We rent out take-out robots for injection moulding machines, and the sprue grippers come back worn, greasy and knocked about.
We want our own air-powered sprue gripper, which reaches into the open mould, takes hold of the runner, pulls the sprue and drops it over a granulator.

1. Hold runners 6 to 8 mm thick that lie across the jaws, with 43 N from each jaw at 6 bar. Payload 0.6 kg.
2. Pull a stuck sprue out of its bush with 100 N, along the gripper's length.
3. Open to at least 18 mm between the jaws' ends. Shut in 0.02 s once air arrives.
4. Stay within 52 mm wide, 28 mm thick and 95 mm long at any opening, air fittings apart. Weigh no more than 200 g.
5. Fit our bracket: two M5 screws 30 mm apart, 4.5 mm from the rear end, from either broad side. The bracket's rib needs a groove across the rear end, 10 mm wide at the mouth, 6 mm at the floor and 2 mm deep.
6. Run on filtered, dry air at 2.5 to 8 bar from the robot's 5/2 valve, through two M5 fittings.
7. Take our magnetic cylinder switches, which need about 3 mT and a T-slot 5.4 mm wide at the mouth, 6.5 mm inside and 4.4 mm deep. They must tell open from shut.
8. Work at up to 50 °C among plastic chips, with greasing no more often than every 500,000 cycles.
9. Let our depot change all wearing parts with hand tools.
10. We need 2,000 a year, at a cost to make of about €60.
11. The maker is a general engineering firm with sheet metal, machining, grinding and assembly departments. Its suppliers cover plastics, castings, forgings, extrusions, plating, heat treatment and standard parts.

The designer's answer:

**What a stuck sprue asks of the jaws**

1. **Hold by shape, not by friction.** At a friction coefficient of 0.3, two jaws at 43 N hold 2 × 0.3 × 43 = 26 N. That carries 0.6 kg with a factor of 26 / 5.9 = 4.4, but not the 100 N pull. So the jaws get saw teeth that bite and inward hooks that catch the runner from behind. The hooks are 4 mm thick and stand 3.6 mm beyond the teeth over one half of their width and 1 mm over the other.

   The pull also tries to open the jaws. On plain hooks, which meet midway and stand 2.3 mm beyond the teeth, an 8 mm round runner rests about 1.9 mm off its centre line, so 50 N per hook gives about 27 N sideways. With the pull's own lever that is about 1.35 N m per jaw. The grip gives 43 N × 40.5 mm = 1.74 N m at 6 bar, but only 78 × 21.1 / 2 = 0.82 N m at 2.5 bar. So half of each hook's width reaches 1.3 mm further and the other half 1.3 mm less, and the hooks pass each other with 0.6 mm between them. The runner then rests on their rounded edges about 0.7 mm off its centre line and needs only 50 × (0.18 × 40.5 + 6.3) = 0.68 N m.

2. **Swing the jaws.** Sliding jaws would each need 9 mm of travel on slideways that lie open to plastic chips. A pivot needs only a ground bore and a dowel. With 40.5 mm from pivot to hook, 15° per jaw opens the hooks to 18.9 mm.

**Fitting the cylinder into 28 mm**

3. **Lay the cylinder across the body.** A piston in line with the jaws needs a 6 mm end wall, 6 mm of stroke, a piston of about 10 mm and a 6 mm rod gland, together 28 mm of length. The cross bore ends 29 mm from the rear end, so in-line saves only 1 mm, and it adds a rod seal and a wedge or links. The cross piston has a seal at each end, and the room between them is open to the jaws, so no rod seal is needed.

4. **20 mm bore.** The grip needs 2 × 43 × 40.5 = 3.48 N m. The piston works 21.7 mm above the pivots, and the effective lever is 21.1 mm with the jaws shut, its lowest value. So 165 N is needed, and 20 mm at 6 bar gives 188 N. The 23 N left over covers friction, of which the seals take an estimated 12 N. A 16 mm bore gives 121 N, or 31 N per jaw. A 25 mm bore with the same walls makes the body 30 mm thick.

5. **Cups instead of a sealed body bore.** The jaw slot runs into the body's bore, which therefore can't hold air. Each cap is a cup that forms both the wall and the end of the cylinder. Its wall is 0.97 mm, and at 8 bar the hoop stress is 0.8 × 10 / 0.97 = 8 MPa. A 3 mm spring pin rated at 3.5 kN holds each cap against 251 N.

6. **An acetal piston.** It is 27.8 mm long with 0.2 mm of play, and serves as its own guide ring. Its stroke is 5.7 mm. Warming from 20 to 50 °C takes 19.8 × 30 × 87e-6 = 0.05 mm of the play. Two 16 × 2 nitrile O-rings seal it. A ring magnet in its left end works the switches.

**One piston, two jaws that mirror each other**

7. **Drive one jaw and couple the other.** A piston for each jaw doubles the seals and leaves the jaws free to move apart from each other. Here a 4 mm dowel across the piston drives a fork on the driven jaw's tail. A round tooth on that jaw, midway between the pivots, turns the following jaw through a notch. The fork stands square to the bore at half stroke and leans 7.5° at the ends, so the side force at 8 bar is 251 × tan 7.5° = 33 N plus friction.

8. **Hardened alloy steel for the jaws.** At 8 bar the tooth passes on 251 × 21.7 / 2 / 7 = 390 N. A 5 mm tooth 10 mm wide then bears about 760 MPa, as does the fork on its pin. That rules out aluminium, although steel jaws are about half of the mass. 42CrMo4 at about 44 HRC should stand 850 MPa when greased, which is an estimate that a wear test at 8 bar has to prove. The tail is weakest at the crank below its stem, about 4.4 × 8 mm, which bends at 251 × 13.8 / 25.8 = 134 MPa.

9. **Plain dowels as pivots.** The driven pivot carries 251 N from the fork, 67 N of grip, 390 N from the tooth and 50 N of pull: √(318² + 440²) = about 540 N. In double shear that is 540 / 2 / 12.6 = 21 MPa, and bending gives about 270 × 4.8 / 6.3 = 206 MPa, which a hardened dowel stands. Each dowel is tight in the back cheek and close in the front one. A slotted plug shuts it in and takes none of the load.

10. **Tie the cheeks without pinching the jaws.** The slot leaves the body as two cheeks. Two M3 screws draw them onto flanged spacers, which set the slot to 12.17 mm. Jaws 12.05 mm thick then have 0.12 mm of side play.

**What €60 decides**

11. **Cast jaws and an extruded body.** Milling teeth, hooks and a cranked tail from bar takes long cycles on 4,000 jaws a year. Investment casting gives these shapes and leaves little more than the bores and working flanks to machine. The switch slots and the rear groove run the full width, so an extruded profile gives them, and 2,000 bodies use about 100 m of it.

**Bought parts and air**

Dowels, spring pins, M3 × 20 screws, O-rings, the magnet and a non-return valve for the right port are bought. The gripper has no electric parts of its own. Each cap has an M5 port on its axis: the right one shuts the jaws and the left one opens them. A cycle sweeps 2 × 314 × 5.7 = 3,600 mm³.

**Making**

- Body: 6061-T6 profile, sawn, both cap seats bored in one chucking, then faced, drilled, slotted and anodised. Features along the width must keep one section.
- Caps: 6061-T6, turned and bored in one chucking, ported, then milled, cross-drilled and hard anodised.
- Piston: acetal; the outside and both seal grooves are turned in one chucking, then the pocket is milled.
- Jaws: investment cast, with bore and working flanks machined in one set-up, hardened, nickel plated and ground in the bore. Fork, tooth and notch stay unplated.
- Plugs and spacers: free-cutting steel bar, turned.

**Assembly and service**

1. Stake the magnet into the piston, press in its dowel, fit the greased seals and push on the left cap.
2. Slide this group in from the left, tongue into keyway, and drive the spring pin.
3. Bring the driven jaw up through the slot onto the dowel and press in its pivot.
4. Slide the following jaw onto the round tooth and press in its pivot.
5. Fit the right cap and its spring pin.
6. Fit the spacers, tie screws and plugs, with removable thread locker on the screws and plugs.
7. Check for 0.05 to 0.15 mm of side play, then test for leaks and grip.

Stripping is the reverse, but first open the hand release of the valve at the right port, or the trapped air shoots the cap out once its pin is gone. A 2.5 mm hole behind each pivot takes a punch. Grease goes in through the jaw slot.

**Check against the brief**

- Grip of 43 N: to be tested. It is 188 × 21.1 / 2 / 40.5 = 49 N before friction and an estimated 43 N after it, so there is no margin; a shortfall calls for a 21 mm bore in a 26 mm thick body.
- Payload of 0.6 kg: follows the grip, with a factor of 4.4; to be tested with it.
- Runners of 6 to 8 mm: met; the teeth close to 4.6 mm.
- Pull of 100 N: to be tested at 2.5 and at 6 bar. At 2.5 bar each jaw has 0.82 N m, and 0.68 N m is needed where a round 8 mm runner rests on the hooks alone. A runner too hard and smooth for the teeth, with nothing behind the hooks, has only 26 N of friction, so the buyer has still to say whether any such sprue must be pulled.
- Opening: not shown yet. It is 2 × (40.5 × sin 15° + 7 − 8.3 × cos 15°) = 18.9 mm at the hooks' narrowest point, or 18.3 mm once the tooth's play takes 0.6 mm. Each 0.1 mm lost to the fork's play or the tolerances of piston and right cap takes about 0.36 mm more. These have to be added up, and the piston shortened if they leave less than 18 mm; to be measured.
- Shutting in 0.02 s: to be tested; it needs 286 mm/s from the piston.
- Size: met, 46 × 25 × 85 mm at any opening without the valve; whether that counts as an air fitting is a question for the buyer.
- Mass: about 170 g estimated without the valve at the right port; to be weighed with it, as only 30 g is left.
- Bracket and M5 fittings: met, with threads 30 mm apart and 4.5 mm from the rear end on both broad sides, a groove of 10, 6 and 2 mm, and an M5 port in each cap.
- Air at 2.5 to 8 bar: to be tested. At 2.5 bar the thrust is 78 N.
- Switches: slots met at 5.4, 6.5 and 4.4 mm; the field, about 8 mT estimated, and telling open from shut over 5.7 mm of stroke are to be tested.
- 50 °C among chips: piston play met, as warming and anodising take at most half of its 0.2 mm; seal life, and chips that enter the jaw slot, to be tested.
- Greasing: planned every million cycles; to be tested.
- Hand tools: screwdriver, hex key, hammer and punches; to be tried on the first sample.
- 2,000 a year at €60: not costed, which has to be done before release. The profile, the castings and the bought pins serve it; the non-return valve works against it.

Not accepted: the grip is lost when the air is vented, and the runner can fall on someone. A pilot-operated non-return valve with a hand release must trap the air at the right port; how long it holds, whether it lets the jaws open at 2.5 bar, and whether they still shut in 0.02 s, have to be tested.

Weak spots still open:
- The tooth's 0.1 mm of play becomes 0.1 × 40.5 / 7 = 0.6 mm at the hooks; the notch must fit closer if the opening falls short.
- Only 0.55 mm of wall stands between a switch slot and each tie screw's counterbore; if it gives way on the first sample, the screws must move toward the nose.

The model that follows has no valve yet, as its make, its size and the hose that pilots it from the left port have still to be chosen. That holds up the release, because people could be hurt.

design.py (build123d, millimetres) builds the pieces and their assembly, and ends with product, the parts list, where each made piece names the folder of its shop programs. Its other words: bodies: what moves as one, the first standing still; joins: how the copies of a body hold; joints: a tree, each at 0 in the pose drawn; flexible: thin and springy; stops: copies that meet at the end of a range; loops: pins that close a linkage; order: each copy with the way it comes from, and how far; show: about six seconds of the product at work; stands: false if it is held, hung or bolted down; mounted: what a wall, door or bench holds; set: formed after fitting; along: threaded on before the wire is fixed; part_of: the larger machine; carries: the load of its use; yearly: how many are made in a year; spec: the ratings, loads, sizes and flows of such a product; drives: what moves each axis; tools: tool points with their payload; tolerances: datums, sizes and fits that matter, by piece.

FILE: design.py
"""Double-acting angular sprue gripper with a 20 mm cross cylinder and serrated, hooked jaws.

Air behind either cap drives one double-ended piston. Its cross pin swings the forked tail of the
driven jaw, whose round tooth turns the following jaw the other way.
"""
from math import cos, pi, radians, sin, sqrt, tan

from build123d import *


# Body: a length of extruded profile. Sizes that end in _AT count down from its rear end.
REAR_Z = 85
BODY_W, BODY_T, BODY_H = 45, 25, 44.5
CORNER_R, NOSE_CHAMFER, EDGE_BREAK = 0.3, 1, 0.3
TAPER_AT, TAPER_ANGLE = 33, 30
KEY_MOUTH, KEY_FLOOR, KEY_DEPTH = 10, 6, 2  # locating groove along the rear end
T_SLOT_AT, T_SLOT_DEPTH, T_SLOT_LIP = 31.1, 4.4, 1.2
T_SLOT_MOUTH, T_SLOT_W = 5.4, 6.5  # standard T-slot in each cheek, for a magnetic cylinder switch
BORE_AT, BORE_D = 18, 22
SHOULDER_X, SHOULDER_D = 4.5, 20.8  # the narrower middle of the bore, on which the caps stop
KEYWAY_L, KEYWAY_W, KEYWAY_RELIEF = 20, 11, 0.1  # through the top of that shoulder
SLOT_AT, SLOT_W, THROAT_W = 32, 12.2, 12
MOUNT_X, MOUNT_AT = 15, 4.5
MOUNT_THREAD_L, MOUNT_DRILL_L = 7.5, 9  # from both broad faces
RETAINER_X, RETAINER_AT = 19.6, 13
TIE_X, TIE_AT, TIE_SINK_D, TIE_HEAD_SUNK, SINK_BREAK = 13.7, 38, 6.2, 1.3, 0.2
SPACER_HOLE_D, SPACER_HOLE_BREAK, SPACER_SEAT_L = 4.7, 0.15, 0.8  # through the front cheek and into the back one
PIVOT_X, PIVOT_AT, PIVOT_D = 7, 39.7, 4
PIVOT_GRIP, PIVOT_SLIP = 0.02, 0.02  # reamed in line, tight in the back cheek and close in the front one
PUNCH_HOLE_D = 2.5  # vents the back seat and takes a punch to drive the pivot out

# ISO metric threads
M3, M3_PITCH = 3, 0.5
M5, M5_PITCH = 5, 0.8
PLUG_D, PLUG_PITCH = 4.5, 0.5  # M4.5 x 0.5, whose core is the pivot's seat
DRILL_POINT = 118

# Cylinder caps: the jaw slot runs into the body's bore, so each cap is a cup that is the cylinder's
# wall as well as its end, and needs no seal of its own
CAP_PROUD = 0.5
CAP_BASE, CAP_PLAY = 6, 0.06
CYLINDER_D = 20  # hard anodised, then polished to Ra 0.4
SEAL_LEAD_L, SEAL_LEAD_ANGLE = 1, 20
TONGUE_L, TONGUE_PLAY, TONGUE_LEAD = 2, 0.1, 0.5  # enters the keyway and clocks the cap within 0.3 degree
SPOT_FACE_Y, RETAINER_MOUTH = 8.5, 3.6  # square start and lead-in at each end of the cross hole

# Piston of acetal, which is its own guide ring, with metric O-rings 16 x 2 of NBR 70, squeezed by 12%.
# At full opening the left groove is still 1.3 inside its cup's true bore.
PISTON_L, PISTON_PLAY, PISTON_LEAD = 27.8, 0.2, 0.4  # anodising and warming to 60 C take half of the play
SEAL_X, SEAL_BORE, SEAL_CORD = 11.15, 16, 2
GROOVE_D, GROOVE_W = 16.5, 2.5
RECESS_D, RECESS_L = 12.2, 2  # lets the air in behind a piston that has landed
MAGNET_D, MAGNET_BORE, MAGNET_T, MAGNET_R = 12, 4, 3, 0.2  # in the left recess; gives about 8 mT in both T-slots
STAKE_D, STAKE_T = 10.8, 0.6  # the lip that is staked over it
POCKET_L, POCKET_W, POCKET_R = 14, 8.8, 3.2
POCKET_FLOOR, POCKET_FLARE = -5, 8.5  # from the axis; the flare leads the fork in
DRIVE_PIN_D, DRIVE_PIN_L = 4, 18  # ISO 8734
DRIVE_PIN_GRIP, DRIVE_PIN_MOUTH = 0.05, 5.2

# Jaws, drawn shut about their pivots: x toward the other jaw, y toward the rear end
JAW_T, JAW_L, JAW_TAPER = 12.05, 44.5, 13.5
JAW_END_W, JAW_END_R, HOOK_T = 6.2, 3, 4
HOOK_STEP, HOOK_GAP = 1.3, 0.6  # half of each hook's width reaches past the middle and half stops short of it; the gap lies between the long halves
TOOTH_PITCH, TOOTH_DEPTH, TOOTH_TIP_X, TOOTH_R = 3, 1.5, 4.85, 0.35
DRIVEN_FLANKS, FOLLOWING_FLANKS = 22, 21  # 11 and 10 whole teeth, half a pitch apart
LAND_X, JAW_ROOT_R, JAW_EDGE_R = 4.1, 1.5, 0.3
LIP_FROM_Y, LIP_ANGLE, LIP_FILLET = -5.6, 26, 1.5
HUB_R = LAND_X  # the hollow behind the hub clears the spacer by 0.5
JAW_BORE_D = 4.03  # ground, a running fit on the dowel

# Tail, round coupling tooth (knuckle) and notch, laid out at half stroke, where they stand square to the body
TAIL_T, TAIL_R, TAIL_BLEND = 8, 1.5, 0.8
KNUCKLE_D, KNUCKLE_PLAY, KNUCKLE_NECK_R = 5, 0.1, 1.6
KNUCKLE_T, KNUCKLE_REACH = 10, 9.7  # the tail is thicker so far from the pivot
LIP_REACH, LIP_R, LIP_RISE, NOTCH_SPARE = 8, 0.5, 4, 0.3
FORK_W, FORK_PLAY = 8.8, 0.1
FORK_ABOVE, FORK_BELOW, FORK_WAIST, FORK_NECK = 3.2, 1.4, 2.8, 6.5  # from the piston's axis
STEM_W, CRANK_Y, CRANK_TOP, CRANK_ANGLE, BACK_ANGLE = 4.8, 8.8, 10, 30, 60

# Pivot pins, spacers and fasteners. Each pivot is a plain hardened dowel in double shear, shut in between
# the floor of its back seat and a slotted plug, which takes none of the jaw's load or friction.
PIVOT_L, DOWEL_LEAD = 20, 0.63  # ISO 8734
PLUG_SUNK, PLUG_BREAK, DRIVER_SLOT_W, DRIVER_SLOT_L = 0.3, 0.2, 1, 1
PLUG_L, PLUG_THREAD_L, THREAD_LEAD = 2.5, 3.6, 0.4
SPACER_D = 4.6
SPACER_BORE, SPACER_PLAY, FLANGE_D, FLANGE_T, FLANGE_BREAK = 3.2, 0.03, 6, 0.8, 0.1
FLOOR_BAND, SPACER_BAND = 0.02, 0.015  # plus or minus, from floor to floor of a spacer's seats and on its length
TIE_HEAD_D, TIE_HEAD_H, TIE_KEY, TIE_SOCKET_L = 5.5, 3, 2.5, 1.5  # ISO 4762 M3
TIE_SOCKET_MOUTH, TIE_SOCKET_FLOOR = 3.1, 2.4
RETAINER_D, RETAINER_WALL, RETAINER_SLIT, RETAINER_LEAD = 3, 0.3, 0.36, 0.6  # ISO 13337
TIE_L, RETAINER_L = 20, 24
PLUG_TURNS, RETAINER_TURNS = (12, -72), (180, 45)

# Motion, in degrees of each jaw from shut, and air
OPEN = 10.5
SWING = 15
WORK_BAR, MOST_BAR, SHUT_SECONDS, HOOK_NEWTONS = 6, 8, 0.02, 43
SPRUE_PULL = 100  # newtons to draw a sprue out of its bush, an estimate; the teeth bite into it and the hooks catch its runner

HALF_SWING = SWING / 2
LEVER = PIVOT_AT - BORE_AT
CAP_FACE_X = BODY_W / 2 + CAP_PROUD
CAP_L = CAP_FACE_X - SHOULDER_X
CAP_MOUTH_D = CYLINDER_D + 2 * SEAL_LEAD_L * tan(radians(SEAL_LEAD_ANGLE))
MAGNET_X = STAKE_T - PISTON_L / 2
PISTON_LANDS = CAP_FACE_X - CAP_BASE - PISTON_L / 2  # on the right cap, with the jaws wide open
FORK_X = (PISTON_LANDS + PIVOT_X - LEVER * tan(radians(HALF_SWING))) * cos(radians(HALF_SWING))
PLUG_TIP_Y = PLUG_SUNK + PLUG_L - BODY_T / 2
PIVOT_SEAT_Y = PLUG_TIP_Y + PIVOT_L
TIE_HEAD_Y = TIE_HEAD_SUNK + TIE_HEAD_H - BODY_T / 2
FLANGE_Y, SPACER_SEAT_Y = TIE_HEAD_Y + FLANGE_T, SLOT_W / 2 + SPACER_SEAT_L
SPACER_L = SPACER_SEAT_Y - FLANGE_Y - SPACER_PLAY
NOSE_X = BODY_W / 2 - (BODY_H - TAPER_AT) * tan(radians(TAPER_ANGLE))
SIDES = (-1, 1)
JAW_SIDES = [Plane((0, 0, side * JAW_T / 2), z_dir=(0, 0, side)) for side in SIDES]
UP = (Align.CENTER, Align.CENTER, Align.MIN)
DOWN = (Align.CENTER, Align.CENTER, Align.MAX)


def piston_x(angle):
    """The piston's place when each jaw stands so many degrees open."""
    lean = radians(angle - HALF_SWING)
    return FORK_X / cos(lean) + LEVER * tan(lean) - PIVOT_X


def pair(x, depth):
    """Two places on a broad face, left and right of the middle."""
    return [(-x, -depth), (x, -depth)]


def heading(angle):
    return Vector(1, 0).rotate(Axis.Z, angle)


def corners(sketch, *points):
    """The sketch's corners nearest to these points."""
    return [sketch.vertices().sort_by_distance(Vector(point))[0] for point in points]


def body_profile():
    """The outside of the extruded section, with the rear end on y = 0."""
    with BuildSketch() as profile:
        Rectangle(BODY_T, BODY_H, align=(Align.CENTER, Align.MAX))
        chamfer(profile.vertices().group_by(Axis.Y)[0], NOSE_CHAMFER)
        fillet(profile.vertices().group_by(Axis.Y)[-1], CORNER_R)
        Polygon((-KEY_MOUTH / 2, 0), (-KEY_FLOOR / 2, -KEY_DEPTH), (KEY_FLOOR / 2, -KEY_DEPTH), (KEY_MOUTH / 2, 0), align=None, mode=Mode.SUBTRACT)
        with BuildSketch(mode=Mode.PRIVATE) as t_slot:
            with Locations((BODY_T / 2 - T_SLOT_DEPTH, -T_SLOT_AT)):
                RectangleRounded(T_SLOT_DEPTH - T_SLOT_LIP, T_SLOT_W, CORNER_R, align=(Align.MIN, Align.CENTER))
                Rectangle(T_SLOT_DEPTH, T_SLOT_MOUTH, align=(Align.MIN, Align.CENTER))
            mirror(about=Plane.YZ)
        add(t_slot.sketch, mode=Mode.SUBTRACT)
    return profile.sketch


def make_body():
    front, back = Plane.XZ.offset(BODY_T / 2), Plane((0, BODY_T / 2, 0), x_dir=(-1, 0, 0), z_dir=(0, 1, 0))
    section = Plane.YZ * body_profile()
    core_r = (M5 - M5_PITCH) / 2
    with BuildPart() as body:
        with BuildSketch(Plane.XZ):
            Polygon((BODY_W / 2, 0), (-BODY_W / 2, 0), (-BODY_W / 2, -TAPER_AT), *pair(NOSE_X, BODY_H), (BODY_W / 2, -TAPER_AT), align=None)
        extrude(amount=BODY_T / 2, both=True)
        chamfer(body.edges().filter_by(Plane.XZ).filter_by(Axis.X, reverse=True), EDGE_BREAK)
        extrude(section, amount=BODY_W, both=True, mode=Mode.INTERSECT)

        # a seat for each cap, with a lead-in, and the keyway through the shoulder between them
        with Locations(*[Plane((side * BODY_W / 2, 0, -BORE_AT), z_dir=(side, 0, 0)) for side in SIDES]):
            CounterSinkHole(BORE_D / 2, BORE_D / 2 + EDGE_BREAK, BODY_W / 2 - SHOULDER_X, 90)
            Hole(SHOULDER_D / 2, BODY_W / 2)
        with BuildSketch(Plane.XY.offset(-BORE_AT)):
            SlotOverall(KEYWAY_L, KEYWAY_W)
        extrude(amount=BORE_D / 2 + KEYWAY_RELIEF, mode=Mode.SUBTRACT)

        # jaw slot, open to the bore, with a lead-in at the nose
        with BuildSketch(Plane.YZ):
            with Locations((0, -BODY_H)):
                Rectangle(SLOT_W, BODY_H - SLOT_AT, align=(Align.CENTER, Align.MIN))
                Rectangle(THROAT_W, BODY_H - BORE_AT, align=(Align.CENTER, Align.MIN))
                Trapezoid(SLOT_W + 2 * EDGE_BREAK, EDGE_BREAK, 45, align=(Align.CENTER, Align.MIN))
        extrude(amount=BODY_W, both=True, mode=Mode.SUBTRACT)

        # M5 mounting threads and the holes for the caps' spring pins
        with Locations(front, back):
            with Locations(*pair(MOUNT_X, MOUNT_AT)):
                Cylinder(M5 / 2, MOUNT_THREAD_L, align=DOWN, mode=Mode.SUBTRACT)
                Cylinder(core_r, MOUNT_DRILL_L, align=DOWN, mode=Mode.SUBTRACT)
                with Locations((0, 0, -MOUNT_DRILL_L)):
                    Cone(0, core_r, core_r / tan(radians(DRILL_POINT / 2)), align=DOWN, mode=Mode.SUBTRACT)
            with Locations(*pair(RETAINER_X, RETAINER_AT)):
                CounterSinkHole(RETAINER_D / 2, RETAINER_D / 2 + EDGE_BREAK, BODY_T / 2, 90)

        # pivot seats behind the plugs' threads, and spacer seats in front of the tie screws' threads
        with Locations(front):
            with Locations(*pair(PIVOT_X, PIVOT_AT)):
                CounterSinkHole(PLUG_D / 2, PLUG_D / 2 + SINK_BREAK, PLUG_THREAD_L, 90)
                Hole((PIVOT_D + PIVOT_SLIP) / 2, BODY_T / 2)
                Hole((PIVOT_D - PIVOT_GRIP) / 2, BODY_T / 2 + PIVOT_SEAT_Y)
                Hole(PUNCH_HOLE_D / 2, BODY_T)
            with Locations(*pair(TIE_X, TIE_AT)):
                CounterSinkHole(TIE_SINK_D / 2, TIE_SINK_D / 2 + SINK_BREAK, BODY_T / 2 + FLANGE_Y, 90)
                Hole(M3 / 2, BODY_T)
        with Locations(Plane.XZ.offset(-FLANGE_Y)):
            with Locations(*pair(TIE_X, TIE_AT)):
                CounterSinkHole(SPACER_HOLE_D / 2, SPACER_HOLE_D / 2 + SPACER_HOLE_BREAK, SPACER_SEAT_Y - FLANGE_Y, 90)
    return body.part


def make_cylinder_cap():
    """Its face lies on z = 0 and the cup hangs below it; the tongue and the cross hole lie toward -x."""
    outer, inner, mouth = (BORE_D - CAP_PLAY) / 2, CYLINDER_D / 2, CAP_MOUTH_D / 2
    hole_x, hole_z = RETAINER_AT - BORE_AT, RETAINER_X - CAP_FACE_X
    with BuildPart() as cap:
        # tongue: a segment of the wall that runs on past the rim
        with BuildSketch(Plane.XZ) as wall:
            with Locations((mouth, -CAP_L - TONGUE_L)):
                Rectangle(outer - mouth, TONGUE_L + EDGE_BREAK, align=(Align.MIN, Align.MIN))
            chamfer(corners(wall, (outer, -CAP_L - TONGUE_L)), EDGE_BREAK)
        revolve(axis=Axis.Z)
        with BuildSketch(Plane.YZ) as flanks:
            Rectangle(KEYWAY_W - TONGUE_PLAY, CAP_L + TONGUE_L, align=(Align.CENTER, Align.MAX))
            chamfer(flanks.vertices().group_by(Axis.Y)[0], TONGUE_LEAD)
        extrude(amount=-BORE_D, mode=Mode.INTERSECT)

        with BuildSketch(Plane.XZ) as section:
            Polygon((0, 0), (0, -CAP_BASE), (inner, -CAP_BASE), (inner, SEAL_LEAD_L - CAP_L), (mouth, -CAP_L), (outer, -CAP_L), (outer, 0), align=None)
            chamfer(section.vertices().group_by(Axis.X)[-1], EDGE_BREAK)
        revolve(axis=Axis.Z)
        Hole(M5 / 2, CAP_BASE)  # air port M5 x 0.8, for a push-in fitting
        with Locations(*[Plane((hole_x, side * SPOT_FACE_Y, hole_z), z_dir=(0, side, 0)) for side in SIDES]):
            CounterSinkHole(RETAINER_D / 2, RETAINER_MOUTH / 2, SPOT_FACE_Y, 90)
            Cylinder(RETAINER_MOUTH / 2, outer, align=UP, mode=Mode.SUBTRACT)
    return cap.part


def make_piston():
    """Its axis is z; the pocket for the fork opens toward +x, and the magnet lies in the lower end."""
    radius = (CYLINDER_D - PISTON_PLAY) / 2
    with BuildPart() as piston:
        with BuildSketch(Plane.XZ) as section:
            Rectangle(radius, PISTON_L, align=(Align.MIN, Align.CENTER))
            chamfer(section.vertices().group_by(Axis.X)[-1], PISTON_LEAD)
            with Locations((GROOVE_D / 2, -SEAL_X), (GROOVE_D / 2, SEAL_X)):
                Rectangle(radius, GROOVE_W, align=(Align.MIN, Align.CENTER), mode=Mode.SUBTRACT)
            with Locations((0, PISTON_L / 2)):
                Rectangle(RECESS_D, 2 * RECESS_L, mode=Mode.SUBTRACT)
            with Locations((0, MAGNET_X)):
                Rectangle(RECESS_D, MAGNET_T, align=(Align.CENTER, Align.MIN), mode=Mode.SUBTRACT)
                Rectangle(STAKE_D, STAKE_T, align=(Align.CENTER, Align.MAX), mode=Mode.SUBTRACT)
        revolve(axis=Axis.Z)
        with BuildSketch(Plane.YZ.offset(POCKET_FLOOR)):
            RectangleRounded(POCKET_W, POCKET_L, POCKET_R)
        extrude(amount=CYLINDER_D, mode=Mode.SUBTRACT)
        with BuildSketch(Plane.YZ.offset(POCKET_FLARE)):
            RectangleRounded(POCKET_W, POCKET_L, POCKET_R)
        extrude(amount=CYLINDER_D / 2 - POCKET_FLARE, taper=-45, mode=Mode.SUBTRACT)
        with Locations(Plane.XZ.offset(radius)):
            CounterSinkHole((DRIVE_PIN_D - DRIVE_PIN_GRIP) / 2, DRIVE_PIN_MOUTH / 2, CYLINDER_D, 90)
    return piston.part


def finger(flanks):
    """Hub, tapered back, hook and saw teeth of a jaw; the teeth run from the hook up to a root."""
    root_x, hook_y = TOOTH_TIP_X - TOOTH_DEPTH, HOOK_T - JAW_L
    end_x = PIVOT_X - JAW_END_W
    hollow = Vector(PIVOT_X - TIE_X, PIVOT_AT - TIE_AT).rotate(Axis.Z, SWING)  # the spacer's place beside a wide-open jaw
    hollow_r = hollow.length - HUB_R
    top_y = hollow.Y - hollow_r
    back = (end_x - (JAW_L + top_y) * tan(radians(JAW_TAPER)), top_y)
    saw = [(TOOTH_TIP_X if (flanks - k) % 2 else root_x, hook_y + k * TOOTH_PITCH / 2) for k in range(flanks + 1)]
    land_y = saw[-1][1] + (LAND_X - root_x) * TOOTH_PITCH / 2 / TOOTH_DEPTH
    saw.append((LAND_X, land_y))
    hook = [(PIVOT_X - HOOK_STEP, -JAW_L), (PIVOT_X - HOOK_STEP, hook_y)]  # the short half
    with BuildSketch() as outline:
        Polygon(back, (end_x, -JAW_L), *hook, *saw, (LAND_X, 0), (0, 0), hollow, (hollow.X, top_y), align=None)
        Circle(HUB_R)
        with Locations(hollow):
            Circle(hollow_r, mode=Mode.SUBTRACT)
        fillet(corners(outline, back), JAW_ROOT_R)
        fillet(corners(outline, (end_x, -JAW_L)), JAW_END_R)
        fillet(corners(outline, *saw), TOOTH_R)
        chamfer(corners(outline, *hook), EDGE_BREAK)
    return outline.sketch


def hook_tip():
    """The long half of a hook, toward +z on both jaws, so that it passes the other jaw's long half."""
    with BuildSketch(Plane.XY.offset((JAW_T + HOOK_GAP) / 4)) as outline:
        with Locations((PIVOT_X + HOOK_STEP, -JAW_L)):
            Rectangle(2 * (HOOK_STEP + EDGE_BREAK), HOOK_T, align=(Align.MAX, Align.MIN))
        fillet(outline.vertices().group_by(Axis.X)[-1], JAW_EDGE_R)
    return outline.sketch


def knuckle_neck():
    """Centre of the hollow that joins the round tooth to the hub, above the line of the pivots."""
    from_hub, from_tooth = HUB_R + KNUCKLE_NECK_R, KNUCKLE_D / 2 + KNUCKLE_NECK_R
    x = (PIVOT_X ** 2 + from_hub ** 2 - from_tooth ** 2) / (2 * PIVOT_X)
    return x, sqrt(from_hub ** 2 - x ** 2)


def tail():
    """Round tooth, cranked stem and fork of the driven jaw, at half stroke."""
    neck = Vector(knuckle_neck())
    left, right = PIVOT_X - STEM_W / 2, PIVOT_X + STEM_W / 2  # midway between the caps' rims
    under = neck + heading(CRANK_ANGLE + 90) * KNUCKLE_NECK_R
    heel = heading(BACK_ANGLE + 90) * HUB_R
    bends = [
        (right, under.Y + (right - under.X) * tan(radians(CRANK_ANGLE))),
        (right, LEVER - FORK_NECK),
        (FORK_X + FORK_W / 2, LEVER - FORK_WAIST),
        (FORK_X + FORK_W / 2, LEVER + FORK_ABOVE),
        (FORK_X - FORK_W / 2, LEVER + FORK_ABOVE),
        (FORK_X - FORK_W / 2, LEVER - FORK_WAIST),
        (left, LEVER - FORK_NECK),
        (left, CRANK_TOP),
        (heel.X + (CRANK_Y - heel.Y) / tan(radians(BACK_ANGLE)), CRANK_Y),
    ]
    slot_w = DRIVE_PIN_D + FORK_PLAY
    with BuildSketch() as outline:
        Polygon((0, 0), (neck.X, -neck.Y), (PIVOT_X, 0), neck, under, *bends, heel, align=None)
        fillet(corners(outline, *bends), TAIL_R)
        with Locations((PIVOT_X, 0)):
            Circle(KNUCKLE_D / 2)
        with Locations(neck, (neck.X, -neck.Y)):
            Circle(KNUCKLE_NECK_R, mode=Mode.SUBTRACT)
        with Locations((FORK_X, LEVER - FORK_BELOW + FORK_W / 2)):
            SlotCenterToCenter(FORK_W, slot_w, rotation=90, mode=Mode.SUBTRACT)
        fillet(corners(outline, *[(FORK_X + side * slot_w / 2, LEVER + FORK_ABOVE) for side in SIDES]), LIP_R)
    return outline.sketch


def make_driven_jaw():
    blade, tip, lever = finger(DRIVEN_FLANKS), hook_tip(), tail().rotate(Axis.Z, HALF_SWING)
    neck_x, neck_y = knuckle_neck()
    with BuildPart() as jaw:
        # tail and knuckle, thinner than the finger and blended into its hub
        with BuildSketch(Plane.XZ) as thickness:
            Rectangle(HUB_R, JAW_T, align=(Align.MIN, Align.CENTER))
            Rectangle(KNUCKLE_REACH, KNUCKLE_T, align=(Align.MIN, Align.CENTER))
            Rectangle(JAW_L, TAIL_T, align=(Align.MIN, Align.CENTER))
            steps = [(r, side * t / 2) for r, t in ((HUB_R, KNUCKLE_T), (KNUCKLE_REACH, TAIL_T)) for side in SIDES]
            fillet(corners(thickness, *steps), TAIL_BLEND)
        revolve(axis=Axis.Z)
        extrude(lever, amount=JAW_T / 2, both=True, mode=Mode.INTERSECT)
        extrude(blade, amount=JAW_T / 2, both=True)
        extrude(tip, amount=(JAW_T - HOOK_GAP) / 4, both=True)

        # room for the other jaw's lower lip
        with Locations(Vector(neck_x, -neck_y).rotate(Axis.Z, HALF_SWING)):
            Cylinder(KNUCKLE_NECK_R, JAW_T, mode=Mode.SUBTRACT)
        with Locations(*JAW_SIDES):
            CounterSinkHole(JAW_BORE_D / 2, JAW_BORE_D / 2 + EDGE_BREAK, JAW_T, 90)
    return jaw.part


def make_following_jaw():
    blade, tip = finger(FOLLOWING_FLANKS), hook_tip()
    along, across = heading(HALF_SWING), heading(HALF_SWING + 90)
    root, crown = Vector(LAND_X, LIP_FROM_Y), heading(HALF_SWING + LIP_RISE + 90) * HUB_R
    lips = ((root, heading(LIP_ANGLE)), (crown, heading(HALF_SWING + LIP_RISE)))
    tips = [start + way * ((LIP_REACH - start.dot(along)) / way.dot(along)) for start, way in lips]
    notch_w = KNUCKLE_D + KNUCKLE_PLAY
    mouth = [along * LIP_REACH + across * side * notch_w / 2 for side in SIDES]
    with BuildPart() as jaw:
        with BuildSketch() as outline:
            add(blade)
            Polygon((0, 0), root, *tips, crown, align=None)
            with Locations(along * (PIVOT_X - NOTCH_SPARE + notch_w / 2)):
                SlotCenterToCenter(notch_w, notch_w, rotation=HALF_SWING, mode=Mode.SUBTRACT)
            fillet(corners(outline, root), LIP_FILLET)
            fillet(corners(outline, *tips, *mouth), LIP_R)
        extrude(amount=JAW_T / 2, both=True)
        extrude(tip, amount=(JAW_T - HOOK_GAP) / 4, both=True)
        with Locations(*JAW_SIDES):
            CounterSinkHole(JAW_BORE_D / 2, JAW_BORE_D / 2 + EDGE_BREAK, JAW_T, 90)
    return jaw.part


def make_pivot_plug():
    """Its tip, on z = 0, is screwed down on the end of the pivot pin."""
    with BuildPart() as plug:
        Cylinder(PLUG_D / 2, PLUG_L, align=UP)
        chamfer(plug.edges().sort_by(Axis.Z)[0], THREAD_LEAD)
        chamfer(plug.edges().sort_by(Axis.Z)[-1], PLUG_BREAK)
        with Locations((0, 0, PLUG_L)):
            Box(PLUG_D, DRIVER_SLOT_W, DRIVER_SLOT_L, align=DOWN, mode=Mode.SUBTRACT)
    return plug.part


def make_spacer():
    """Its flange, on z = 0, holds the front cheek in; its tip stops in the back cheek, so that the tie screw can't pinch the jaws."""
    with BuildPart() as spacer:
        Cylinder(FLANGE_D / 2, FLANGE_T, align=UP)
        chamfer(spacer.edges().filter_by(GeomType.CIRCLE), FLANGE_BREAK)
        Cylinder(SPACER_D / 2, SPACER_L, align=DOWN)
        chamfer(spacer.edges().sort_by(Axis.Z)[0], EDGE_BREAK)
        with Locations((0, 0, FLANGE_T)):
            CounterSinkHole(SPACER_BORE / 2, SPACER_BORE / 2 + EDGE_BREAK, FLANGE_T + SPACER_L, 90)
    return spacer.part


def make_tie_screw():
    with BuildPart() as screw:
        Cylinder(TIE_HEAD_D / 2, TIE_HEAD_H, align=UP)
        fillet(screw.edges().sort_by(Axis.Z)[-1], EDGE_BREAK)
        Cylinder(M3 / 2, TIE_L, align=DOWN)
        chamfer(screw.edges().sort_by(Axis.Z)[0], THREAD_LEAD)
        with BuildSketch(Plane.XY.offset(TIE_HEAD_H)):
            RegularPolygon(TIE_KEY / 2, 6, major_radius=False)
        extrude(amount=-TIE_SOCKET_L, mode=Mode.SUBTRACT)

        # the socket's countersunk mouth and pointed floor
        for depth, d in ((0, TIE_SOCKET_MOUTH), (TIE_SOCKET_L, TIE_SOCKET_FLOOR)):
            with Locations((0, 0, TIE_HEAD_H - depth)):
                Cone(0, d / 2, d / 2 / tan(radians(DRILL_POINT / 2)), align=DOWN, mode=Mode.SUBTRACT)
    return screw.part


def make_spring_pin():
    with BuildPart() as pin:
        Cylinder(RETAINER_D / 2, RETAINER_L)
        chamfer(pin.edges().filter_by(GeomType.CIRCLE), RETAINER_LEAD, RETAINER_WALL / 2)
        Cylinder(RETAINER_D / 2 - RETAINER_WALL, RETAINER_L, mode=Mode.SUBTRACT)
        with Locations((0, RETAINER_D / 2)):
            Box(RETAINER_SLIT, RETAINER_D, RETAINER_L, mode=Mode.SUBTRACT)
    return pin.part


def dowel(d, length):
    """Its lead, on z = 0, goes in first."""
    with BuildPart() as pin:
        with Locations((0, 0, DOWEL_LEAD)):
            Cylinder(d / 2, length - DOWEL_LEAD, align=UP)
        fillet(pin.edges().sort_by(Axis.Z)[-1], 0.08 * d)  # the end that is struck
        Cone(d / 2 - DOWEL_LEAD * tan(radians(15)), d / 2, DOWEL_LEAD, align=UP)
    return pin.part


def make_drive_pin():
    return dowel(DRIVE_PIN_D, DRIVE_PIN_L)


def make_pivot_pin():
    return dowel(PIVOT_D, PIVOT_L)


def make_piston_magnet():
    with BuildPart() as magnet:
        Cylinder(MAGNET_D / 2, MAGNET_T, align=UP)
        Cylinder(MAGNET_BORE / 2, MAGNET_T, align=UP, mode=Mode.SUBTRACT)
        fillet(magnet.edges().filter_by(GeomType.CIRCLE), MAGNET_R)
    return magnet.part


def make_piston_seal():
    with BuildPart() as seal:
        Torus((SEAL_BORE + SEAL_CORD) / 2, SEAL_CORD / 2)
    return seal.part


BORE_Z, PIVOT_Z = REAR_Z - BORE_AT, REAR_Z - PIVOT_AT
HOOK_Z = PIVOT_Z - JAW_L + HOOK_T
PISTON_X = piston_x(OPEN)
LEAN = radians(OPEN - HALF_SWING)
KNUCKLE_AT = [PIVOT_X * cos(LEAN) - PIVOT_X, 0, PIVOT_Z - PIVOT_X * sin(LEAN)]
FORK_WAY, NOTCH_WAY = [sin(LEAN), 0, cos(LEAN)], [cos(LEAN), 0, sin(LEAN)]


def from_front(x, y, depth, turn=0):
    """Places a piece whose z axis points out of the front face, turned clockwise about it."""
    return Pos(x, y, REAR_Z - depth) * Rot(90, 0, 0) * Rot(0, 0, -turn)


if __name__ == "__main__":
    body, cap, piston, seal, drive_pin = make_body(), make_cylinder_cap(), make_piston(), make_piston_seal(), make_drive_pin()
    driven_jaw, following_jaw, pivot_pin = make_driven_jaw(), make_following_jaw(), make_pivot_pin()
    spacer, tie_screw, spring_pin = make_spacer(), make_tie_screw(), make_spring_pin()
    magnet, pivot_plug = make_piston_magnet(), make_pivot_plug()
    along_bore, other_side = Rot(0, 90, 0), Rot(0, 0, 180)
    assembly = Compound(children=[
        Location((0, 0, REAR_Z)) * body,  # Body-1
        other_side * Location((CAP_FACE_X, 0, BORE_Z)) * along_bore * cap,  # Cylinder cap-1
        Location((CAP_FACE_X, 0, BORE_Z)) * along_bore * cap,  # Cylinder cap-2
        *[from_front(side * RETAINER_X, 0, RETAINER_AT, turn) * spring_pin for side, turn in zip(SIDES, RETAINER_TURNS)],  # Spring pin
        Location((PISTON_X, 0, BORE_Z)) * along_bore * piston,  # Piston-1
        *[Location((PISTON_X + side * SEAL_X, 0, BORE_Z)) * along_bore * seal for side in SIDES],  # Piston seal
        Location((PISTON_X + MAGNET_X, 0, BORE_Z)) * along_bore * magnet,  # Piston magnet-1
        from_front(PISTON_X, DRIVE_PIN_L / 2, BORE_AT) * drive_pin,  # Drive pin-1
        from_front(-PIVOT_X, 0, PIVOT_AT, OPEN) * driven_jaw,  # Driven jaw-1
        other_side * from_front(-PIVOT_X, 0, PIVOT_AT, OPEN) * following_jaw,  # Following jaw-1
        *[from_front(side * PIVOT_X, PIVOT_SEAT_Y, PIVOT_AT) * pivot_pin for side in SIDES],  # Pivot pin
        *[from_front(side * PIVOT_X, PLUG_TIP_Y, PIVOT_AT, turn) * pivot_plug for side, turn in zip(SIDES, PLUG_TURNS)],  # Pivot plug
        *[from_front(side * TIE_X, FLANGE_Y, TIE_AT) * spacer for side in SIDES],  # Spacer
        *[from_front(side * TIE_X, TIE_HEAD_Y, TIE_AT) * tie_screw for side in SIDES],  # Tie screw
    ])

PISTON_AREA = pi * CYLINDER_D ** 2 / 4
THRUST, MOST_THRUST = round(PISTON_AREA * WORK_BAR / 10), round(PISTON_AREA * MOST_BAR / 10)
SHUT, WIDE = piston_x(0) - PISTON_X, piston_x(SWING) - PISTON_X
FLANGE_RING, TIP_RING = (SPACER_HOLE_D + FLANGE_D) / 4, (SPACER_BORE + SPACER_D - 2 * EDGE_BREAK) / 4  # radii at which a spacer bears


def thread(male, d, pitch, start, end):
    return {"male": male, "d": d, "pitch": pitch, "from": list(start), "to": list(end)}


product = {
    "name": "Pneumatic angular sprue gripper, 20 mm bore, double acting",
    "yearly": 2000,
    "pieces": {
        "Body": {"folder": "body", "material": "aluminium 6061-T6", "finish": "matt black anodised", "threads": [
            *[thread(False, PLUG_D, PLUG_PITCH, (x, -BODY_T / 2, z), (x, PLUG_THREAD_L - BODY_T / 2, z)) for x, z in pair(PIVOT_X, PIVOT_AT)],
            *[thread(False, M3, M3_PITCH, (x, SPACER_SEAT_Y, z), (x, BODY_T / 2, z)) for x, z in pair(TIE_X, TIE_AT)],
            *[thread(False, M5, M5_PITCH, (x, side * BODY_T / 2, z), (x, side * (BODY_T / 2 - MOUNT_THREAD_L), z)) for x, z in pair(MOUNT_X, MOUNT_AT) for side in SIDES]]},
        "Cylinder cap": {"folder": "cylinder_cap", "material": "aluminium 6061-T6", "finish": "matt black anodised",
                         "threads": [thread(False, M5, M5_PITCH, (0, 0, 0), (0, 0, -CAP_BASE))]},
        "Piston": {"folder": "piston", "material": "acetal (POM)", "finish": "black plastic", "set": True},
        "Driven jaw": {"folder": "driven_jaw", "material": "alloy steel 42CrMo4", "finish": "satin nickel"},
        "Following jaw": {"folder": "following_jaw", "material": "alloy steel 42CrMo4", "finish": "satin nickel"},
        "Pivot plug": {"folder": "pivot_plug", "material": "free-cutting steel 11SMnPb30", "finish": "nickel",
                       "threads": [thread(True, PLUG_D, PLUG_PITCH, (0, 0, 0), (0, 0, PLUG_L))]},
        "Spacer": {"folder": "spacer", "material": "free-cutting steel 11SMnPb30", "finish": "blackened steel"},
        "Tie screw": {"bought": f"ISO4762 M3x{TIE_L}", "finish": "blackened steel"},
        "Spring pin": {"bought": "slotted spring pin ISO 13337 3 x 24, light duty, 3.5 kN", "material": "spring steel", "finish": "blackened steel", "grams": 0.45, "flexible": True},
        "Drive pin": {"bought": "hardened dowel pin 4 m6 x 18, steel, ISO 8734", "material": "hardened steel, 60 HRC", "finish": "ground steel", "grams": 1.77},
        "Pivot pin": {"bought": "hardened dowel pin 4 m6 x 20, steel, ISO 8734", "material": "hardened steel, 60 HRC", "finish": "ground steel", "grams": 1.97},
        "Piston magnet": {"bought": "ring magnet 12 x 4 x 3, magnetised along, neodymium", "material": "neodymium magnet", "finish": "nickel", "grams": 2.26},
        "Piston seal": {"bought": f"ORING {SEAL_BORE}x{SEAL_CORD}", "material": "rubber NBR", "finish": "black rubber"},
    },
    # The ties draw the cheeks in to the spacers' length, so these faces set the jaws' side play of 0.05 to 0.15
    "tolerances": {
        "Body": {"general": "ISO 2768-mK",
                 "datums": [[-TIE_X, FLANGE_Y, -TIE_AT - FLANGE_RING], [-TIE_X, 0, BORE_D / 2 - BORE_AT], [RETAINER_X, 1 - BODY_T / 2, RETAINER_D / 2 - RETAINER_AT]],
                 "features": [{"at": [TIE_X, FLANGE_Y, -TIE_AT - FLANGE_RING], "place": FLOOR_BAND},
                              *[{"at": [x, SPACER_SEAT_Y, z - TIP_RING], "place": FLOOR_BAND} for x, z in pair(TIE_X, TIE_AT)]]},
        "Spacer": {"general": "ISO 2768-mK", "datums": [[FLANGE_RING, 0, 0], [SPACER_D / 2, 0, -SPACER_L / 2]],
                   "features": [{"at": [TIP_RING, 0, -SPACER_L], "place": SPACER_BAND}]},
    },
    "bodies": {
        "frame": ["Body-1"],
        "piston": ["Piston-1", "Drive pin-1", "Piston magnet-1", "Piston seal-1", "Piston seal-2"],
        "driven jaw": ["Driven jaw-1"],
        "following jaw": ["Following jaw-1"],
    },
    "joins": [
        ["Drive pin-1", "Piston-1", "press"],
        ["Piston-1", "Piston magnet-1", "stake"],
        *[[f"Pivot pin-{n}", "Body-1", "press"] for n in (1, 2)],
        *[[f"Spring pin-{n}", held, "press"] for n in (1, 2) for held in ("Body-1", f"Cylinder cap-{n}")],
        # Screwed in, the plugs to 0.2 N m and the ties to 0.4 N m; the glue is a removable thread locker
        *[[f"{screwed}-{n}", "Body-1", "glue"] for screwed in ("Pivot plug", "Tie screw") for n in (1, 2)],
    ],
    "joints": [
        {"name": "piston", "type": "slide", "on": "frame", "moves": "piston", "at": [PISTON_X, 0, BORE_Z], "axis": [1, 0, 0], "range": [SHUT, WIDE]},
        {"name": "driven jaw", "type": "hinge", "on": "frame", "moves": "driven jaw", "at": [-PIVOT_X, 0, PIVOT_Z], "axis": [0, 1, 0], "range": [-OPEN, SWING - OPEN]},
        {"name": "following jaw", "type": "hinge", "on": "frame", "moves": "following jaw", "at": [PIVOT_X, 0, PIVOT_Z], "axis": [0, -1, 0], "range": [-OPEN, SWING - OPEN]},
    ],
    "loops": [
        {"between": ["driven jaw", "piston"], "type": "slot", "at": [PISTON_X, 0, BORE_Z], "axis": [0, 1, 0], "along": FORK_WAY},
        {"between": ["following jaw", "driven jaw"], "type": "slot", "at": KNUCKLE_AT, "axis": [0, 1, 0], "along": NOTCH_WAY},
    ],
    "stops": [
        {"joint": "piston", "at": SHUT, "between": ["Driven jaw-1", "Following jaw-1"]},
        {"joint": "piston", "at": WIDE, "between": ["Piston-1", "Cylinder cap-2"]},
    ],
    # Supply: filtered air, 2.5 to 8 bar, from the robot's 5/2 valve. The right port shuts the jaws and the left one
    # opens them; the room between the seals is open to the jaw slot. The gripper has no electric part:
    # the robot's own cylinder switches go in the T-slots, and read the piston's magnet for open and for shut empty.
    "drives": [{"joint": "piston", "by": ["Cylinder cap-2", "Piston-1"], "rated": THRUST, "peak": MOST_THRUST, "speed": round((WIDE - SHUT) / SHUT_SECONDS), "brake": False}],
    # The tool point lies midway between the hooks, and the payload hangs on both jaws
    "tools": [{"on": "Driven jaw-1", "at": [0, 0, HOOK_Z], "payload_kg": 0.6}],
    # Greased on assembly, so the air may be dry: seals, piston and both bores with an NLGI 2 synthetic PTFE grease
    # that suits NBR; pivots, jaw sides, fork and knuckle with an NLGI 2 extreme-pressure grease, which the piston's
    # pocket, the notch's root and the hubs' countersinks hold. Regrease through the jaw slot every million cycles.
    "order": [
        {"put": ["Body-1"]},
        {"group": "piston", "steps": [
            {"put": ["Piston-1"]},
            {"put": ["Piston magnet-1"], "from": [-1, 0, 0], "travel": 10},
            {"put": ["Drive pin-1"], "from": [0, -1, 0], "travel": 25},
            {"put": ["Piston seal-1"], "from": [-1, 0, 0], "travel": 10},
            {"put": ["Piston seal-2"], "from": [1, 0, 0], "travel": 10},
            {"put": ["Cylinder cap-1"], "from": [-1, 0, 0], "travel": 20}]},
        {"put": ["@piston"], "from": [-1, 0, 0], "travel": 45},  # the cap pilots the right seal clear through the shoulder
        {"put": ["Spring pin-1"], "from": [0, -1, 0], "travel": 30},
        {"put": ["Driven jaw-1"], "from": [-v for v in FORK_WAY], "travel": 35},
        {"put": ["Pivot pin-1"], "from": [0, -1, 0], "travel": 30},
        {"put": ["Following jaw-1"], "from": NOTCH_WAY, "travel": 30},
        {"put": ["Pivot pin-2"], "from": [0, -1, 0], "travel": 30},
        {"put": ["Cylinder cap-2"], "from": [1, 0, 0], "travel": 25},
        {"put": ["Spring pin-2"], "from": [0, -1, 0], "travel": 30},
        {"put": ["Spacer-1", "Spacer-2"], "from": [0, -1, 0], "travel": 25},
        {"put": ["Tie screw-1", "Tie screw-2"], "from": [0, -1, 0], "travel": 30},
        {"put": ["Pivot plug-1", "Pivot plug-2"], "from": [0, -1, 0], "travel": 10},
    ],
    "show": [
        {"move": {"piston": WIDE}, "seconds": 0.8},
        {"move": {"piston": SHUT}, "seconds": 1.2},
        {"move": {"piston": SHUT}, "seconds": 0.8},
        {"move": {"piston": WIDE}, "seconds": 1.2},
        {"move": {"piston": SHUT}, "seconds": 1},
        {"move": {"piston": 0}, "seconds": 1},
    ],
    "carries": [{"on": ["Driven jaw-1", "Following jaw-1"], "newtons": SPRUE_PULL}],
    "stands": False,
    "mounted": ["Body-1"],
    "part_of": "take-out robot of an injection moulding machine",
    "spec": {
        "grams": 170,
        "size": [2 * CAP_FACE_X, BODY_T, REAR_Z],
        "mates": [["Body-1", "M5"], ["Cylinder cap-1", "M5"], ["Cylinder cap-2", "M5"]],
        # Each jaw gives half of this torque; the two are counted together at one hinge
        "work": [{"drive": "piston", "by": "fluid", "out": "following jaw", "travel": SWING, "newtons": 2 * HOOK_NEWTONS * (JAW_L - HOOK_T), "rated": THRUST}],
        "flows": [{"of": "air", "bar": MOST_BAR, "in": [side * (CAP_FACE_X - 1), 0, BORE_Z], "out": [PISTON_X + side * (PISTON_L / 2 + STAKE_T), 0, BORE_Z], "bore": 4} for side in SIDES],
        "loads": [{"in": "Cylinder cap-1", "bar": MOST_BAR}, {"in": "Cylinder cap-2", "bar": MOST_BAR}, {"joint": "piston", "newtons": MOST_THRUST}],
    },
}
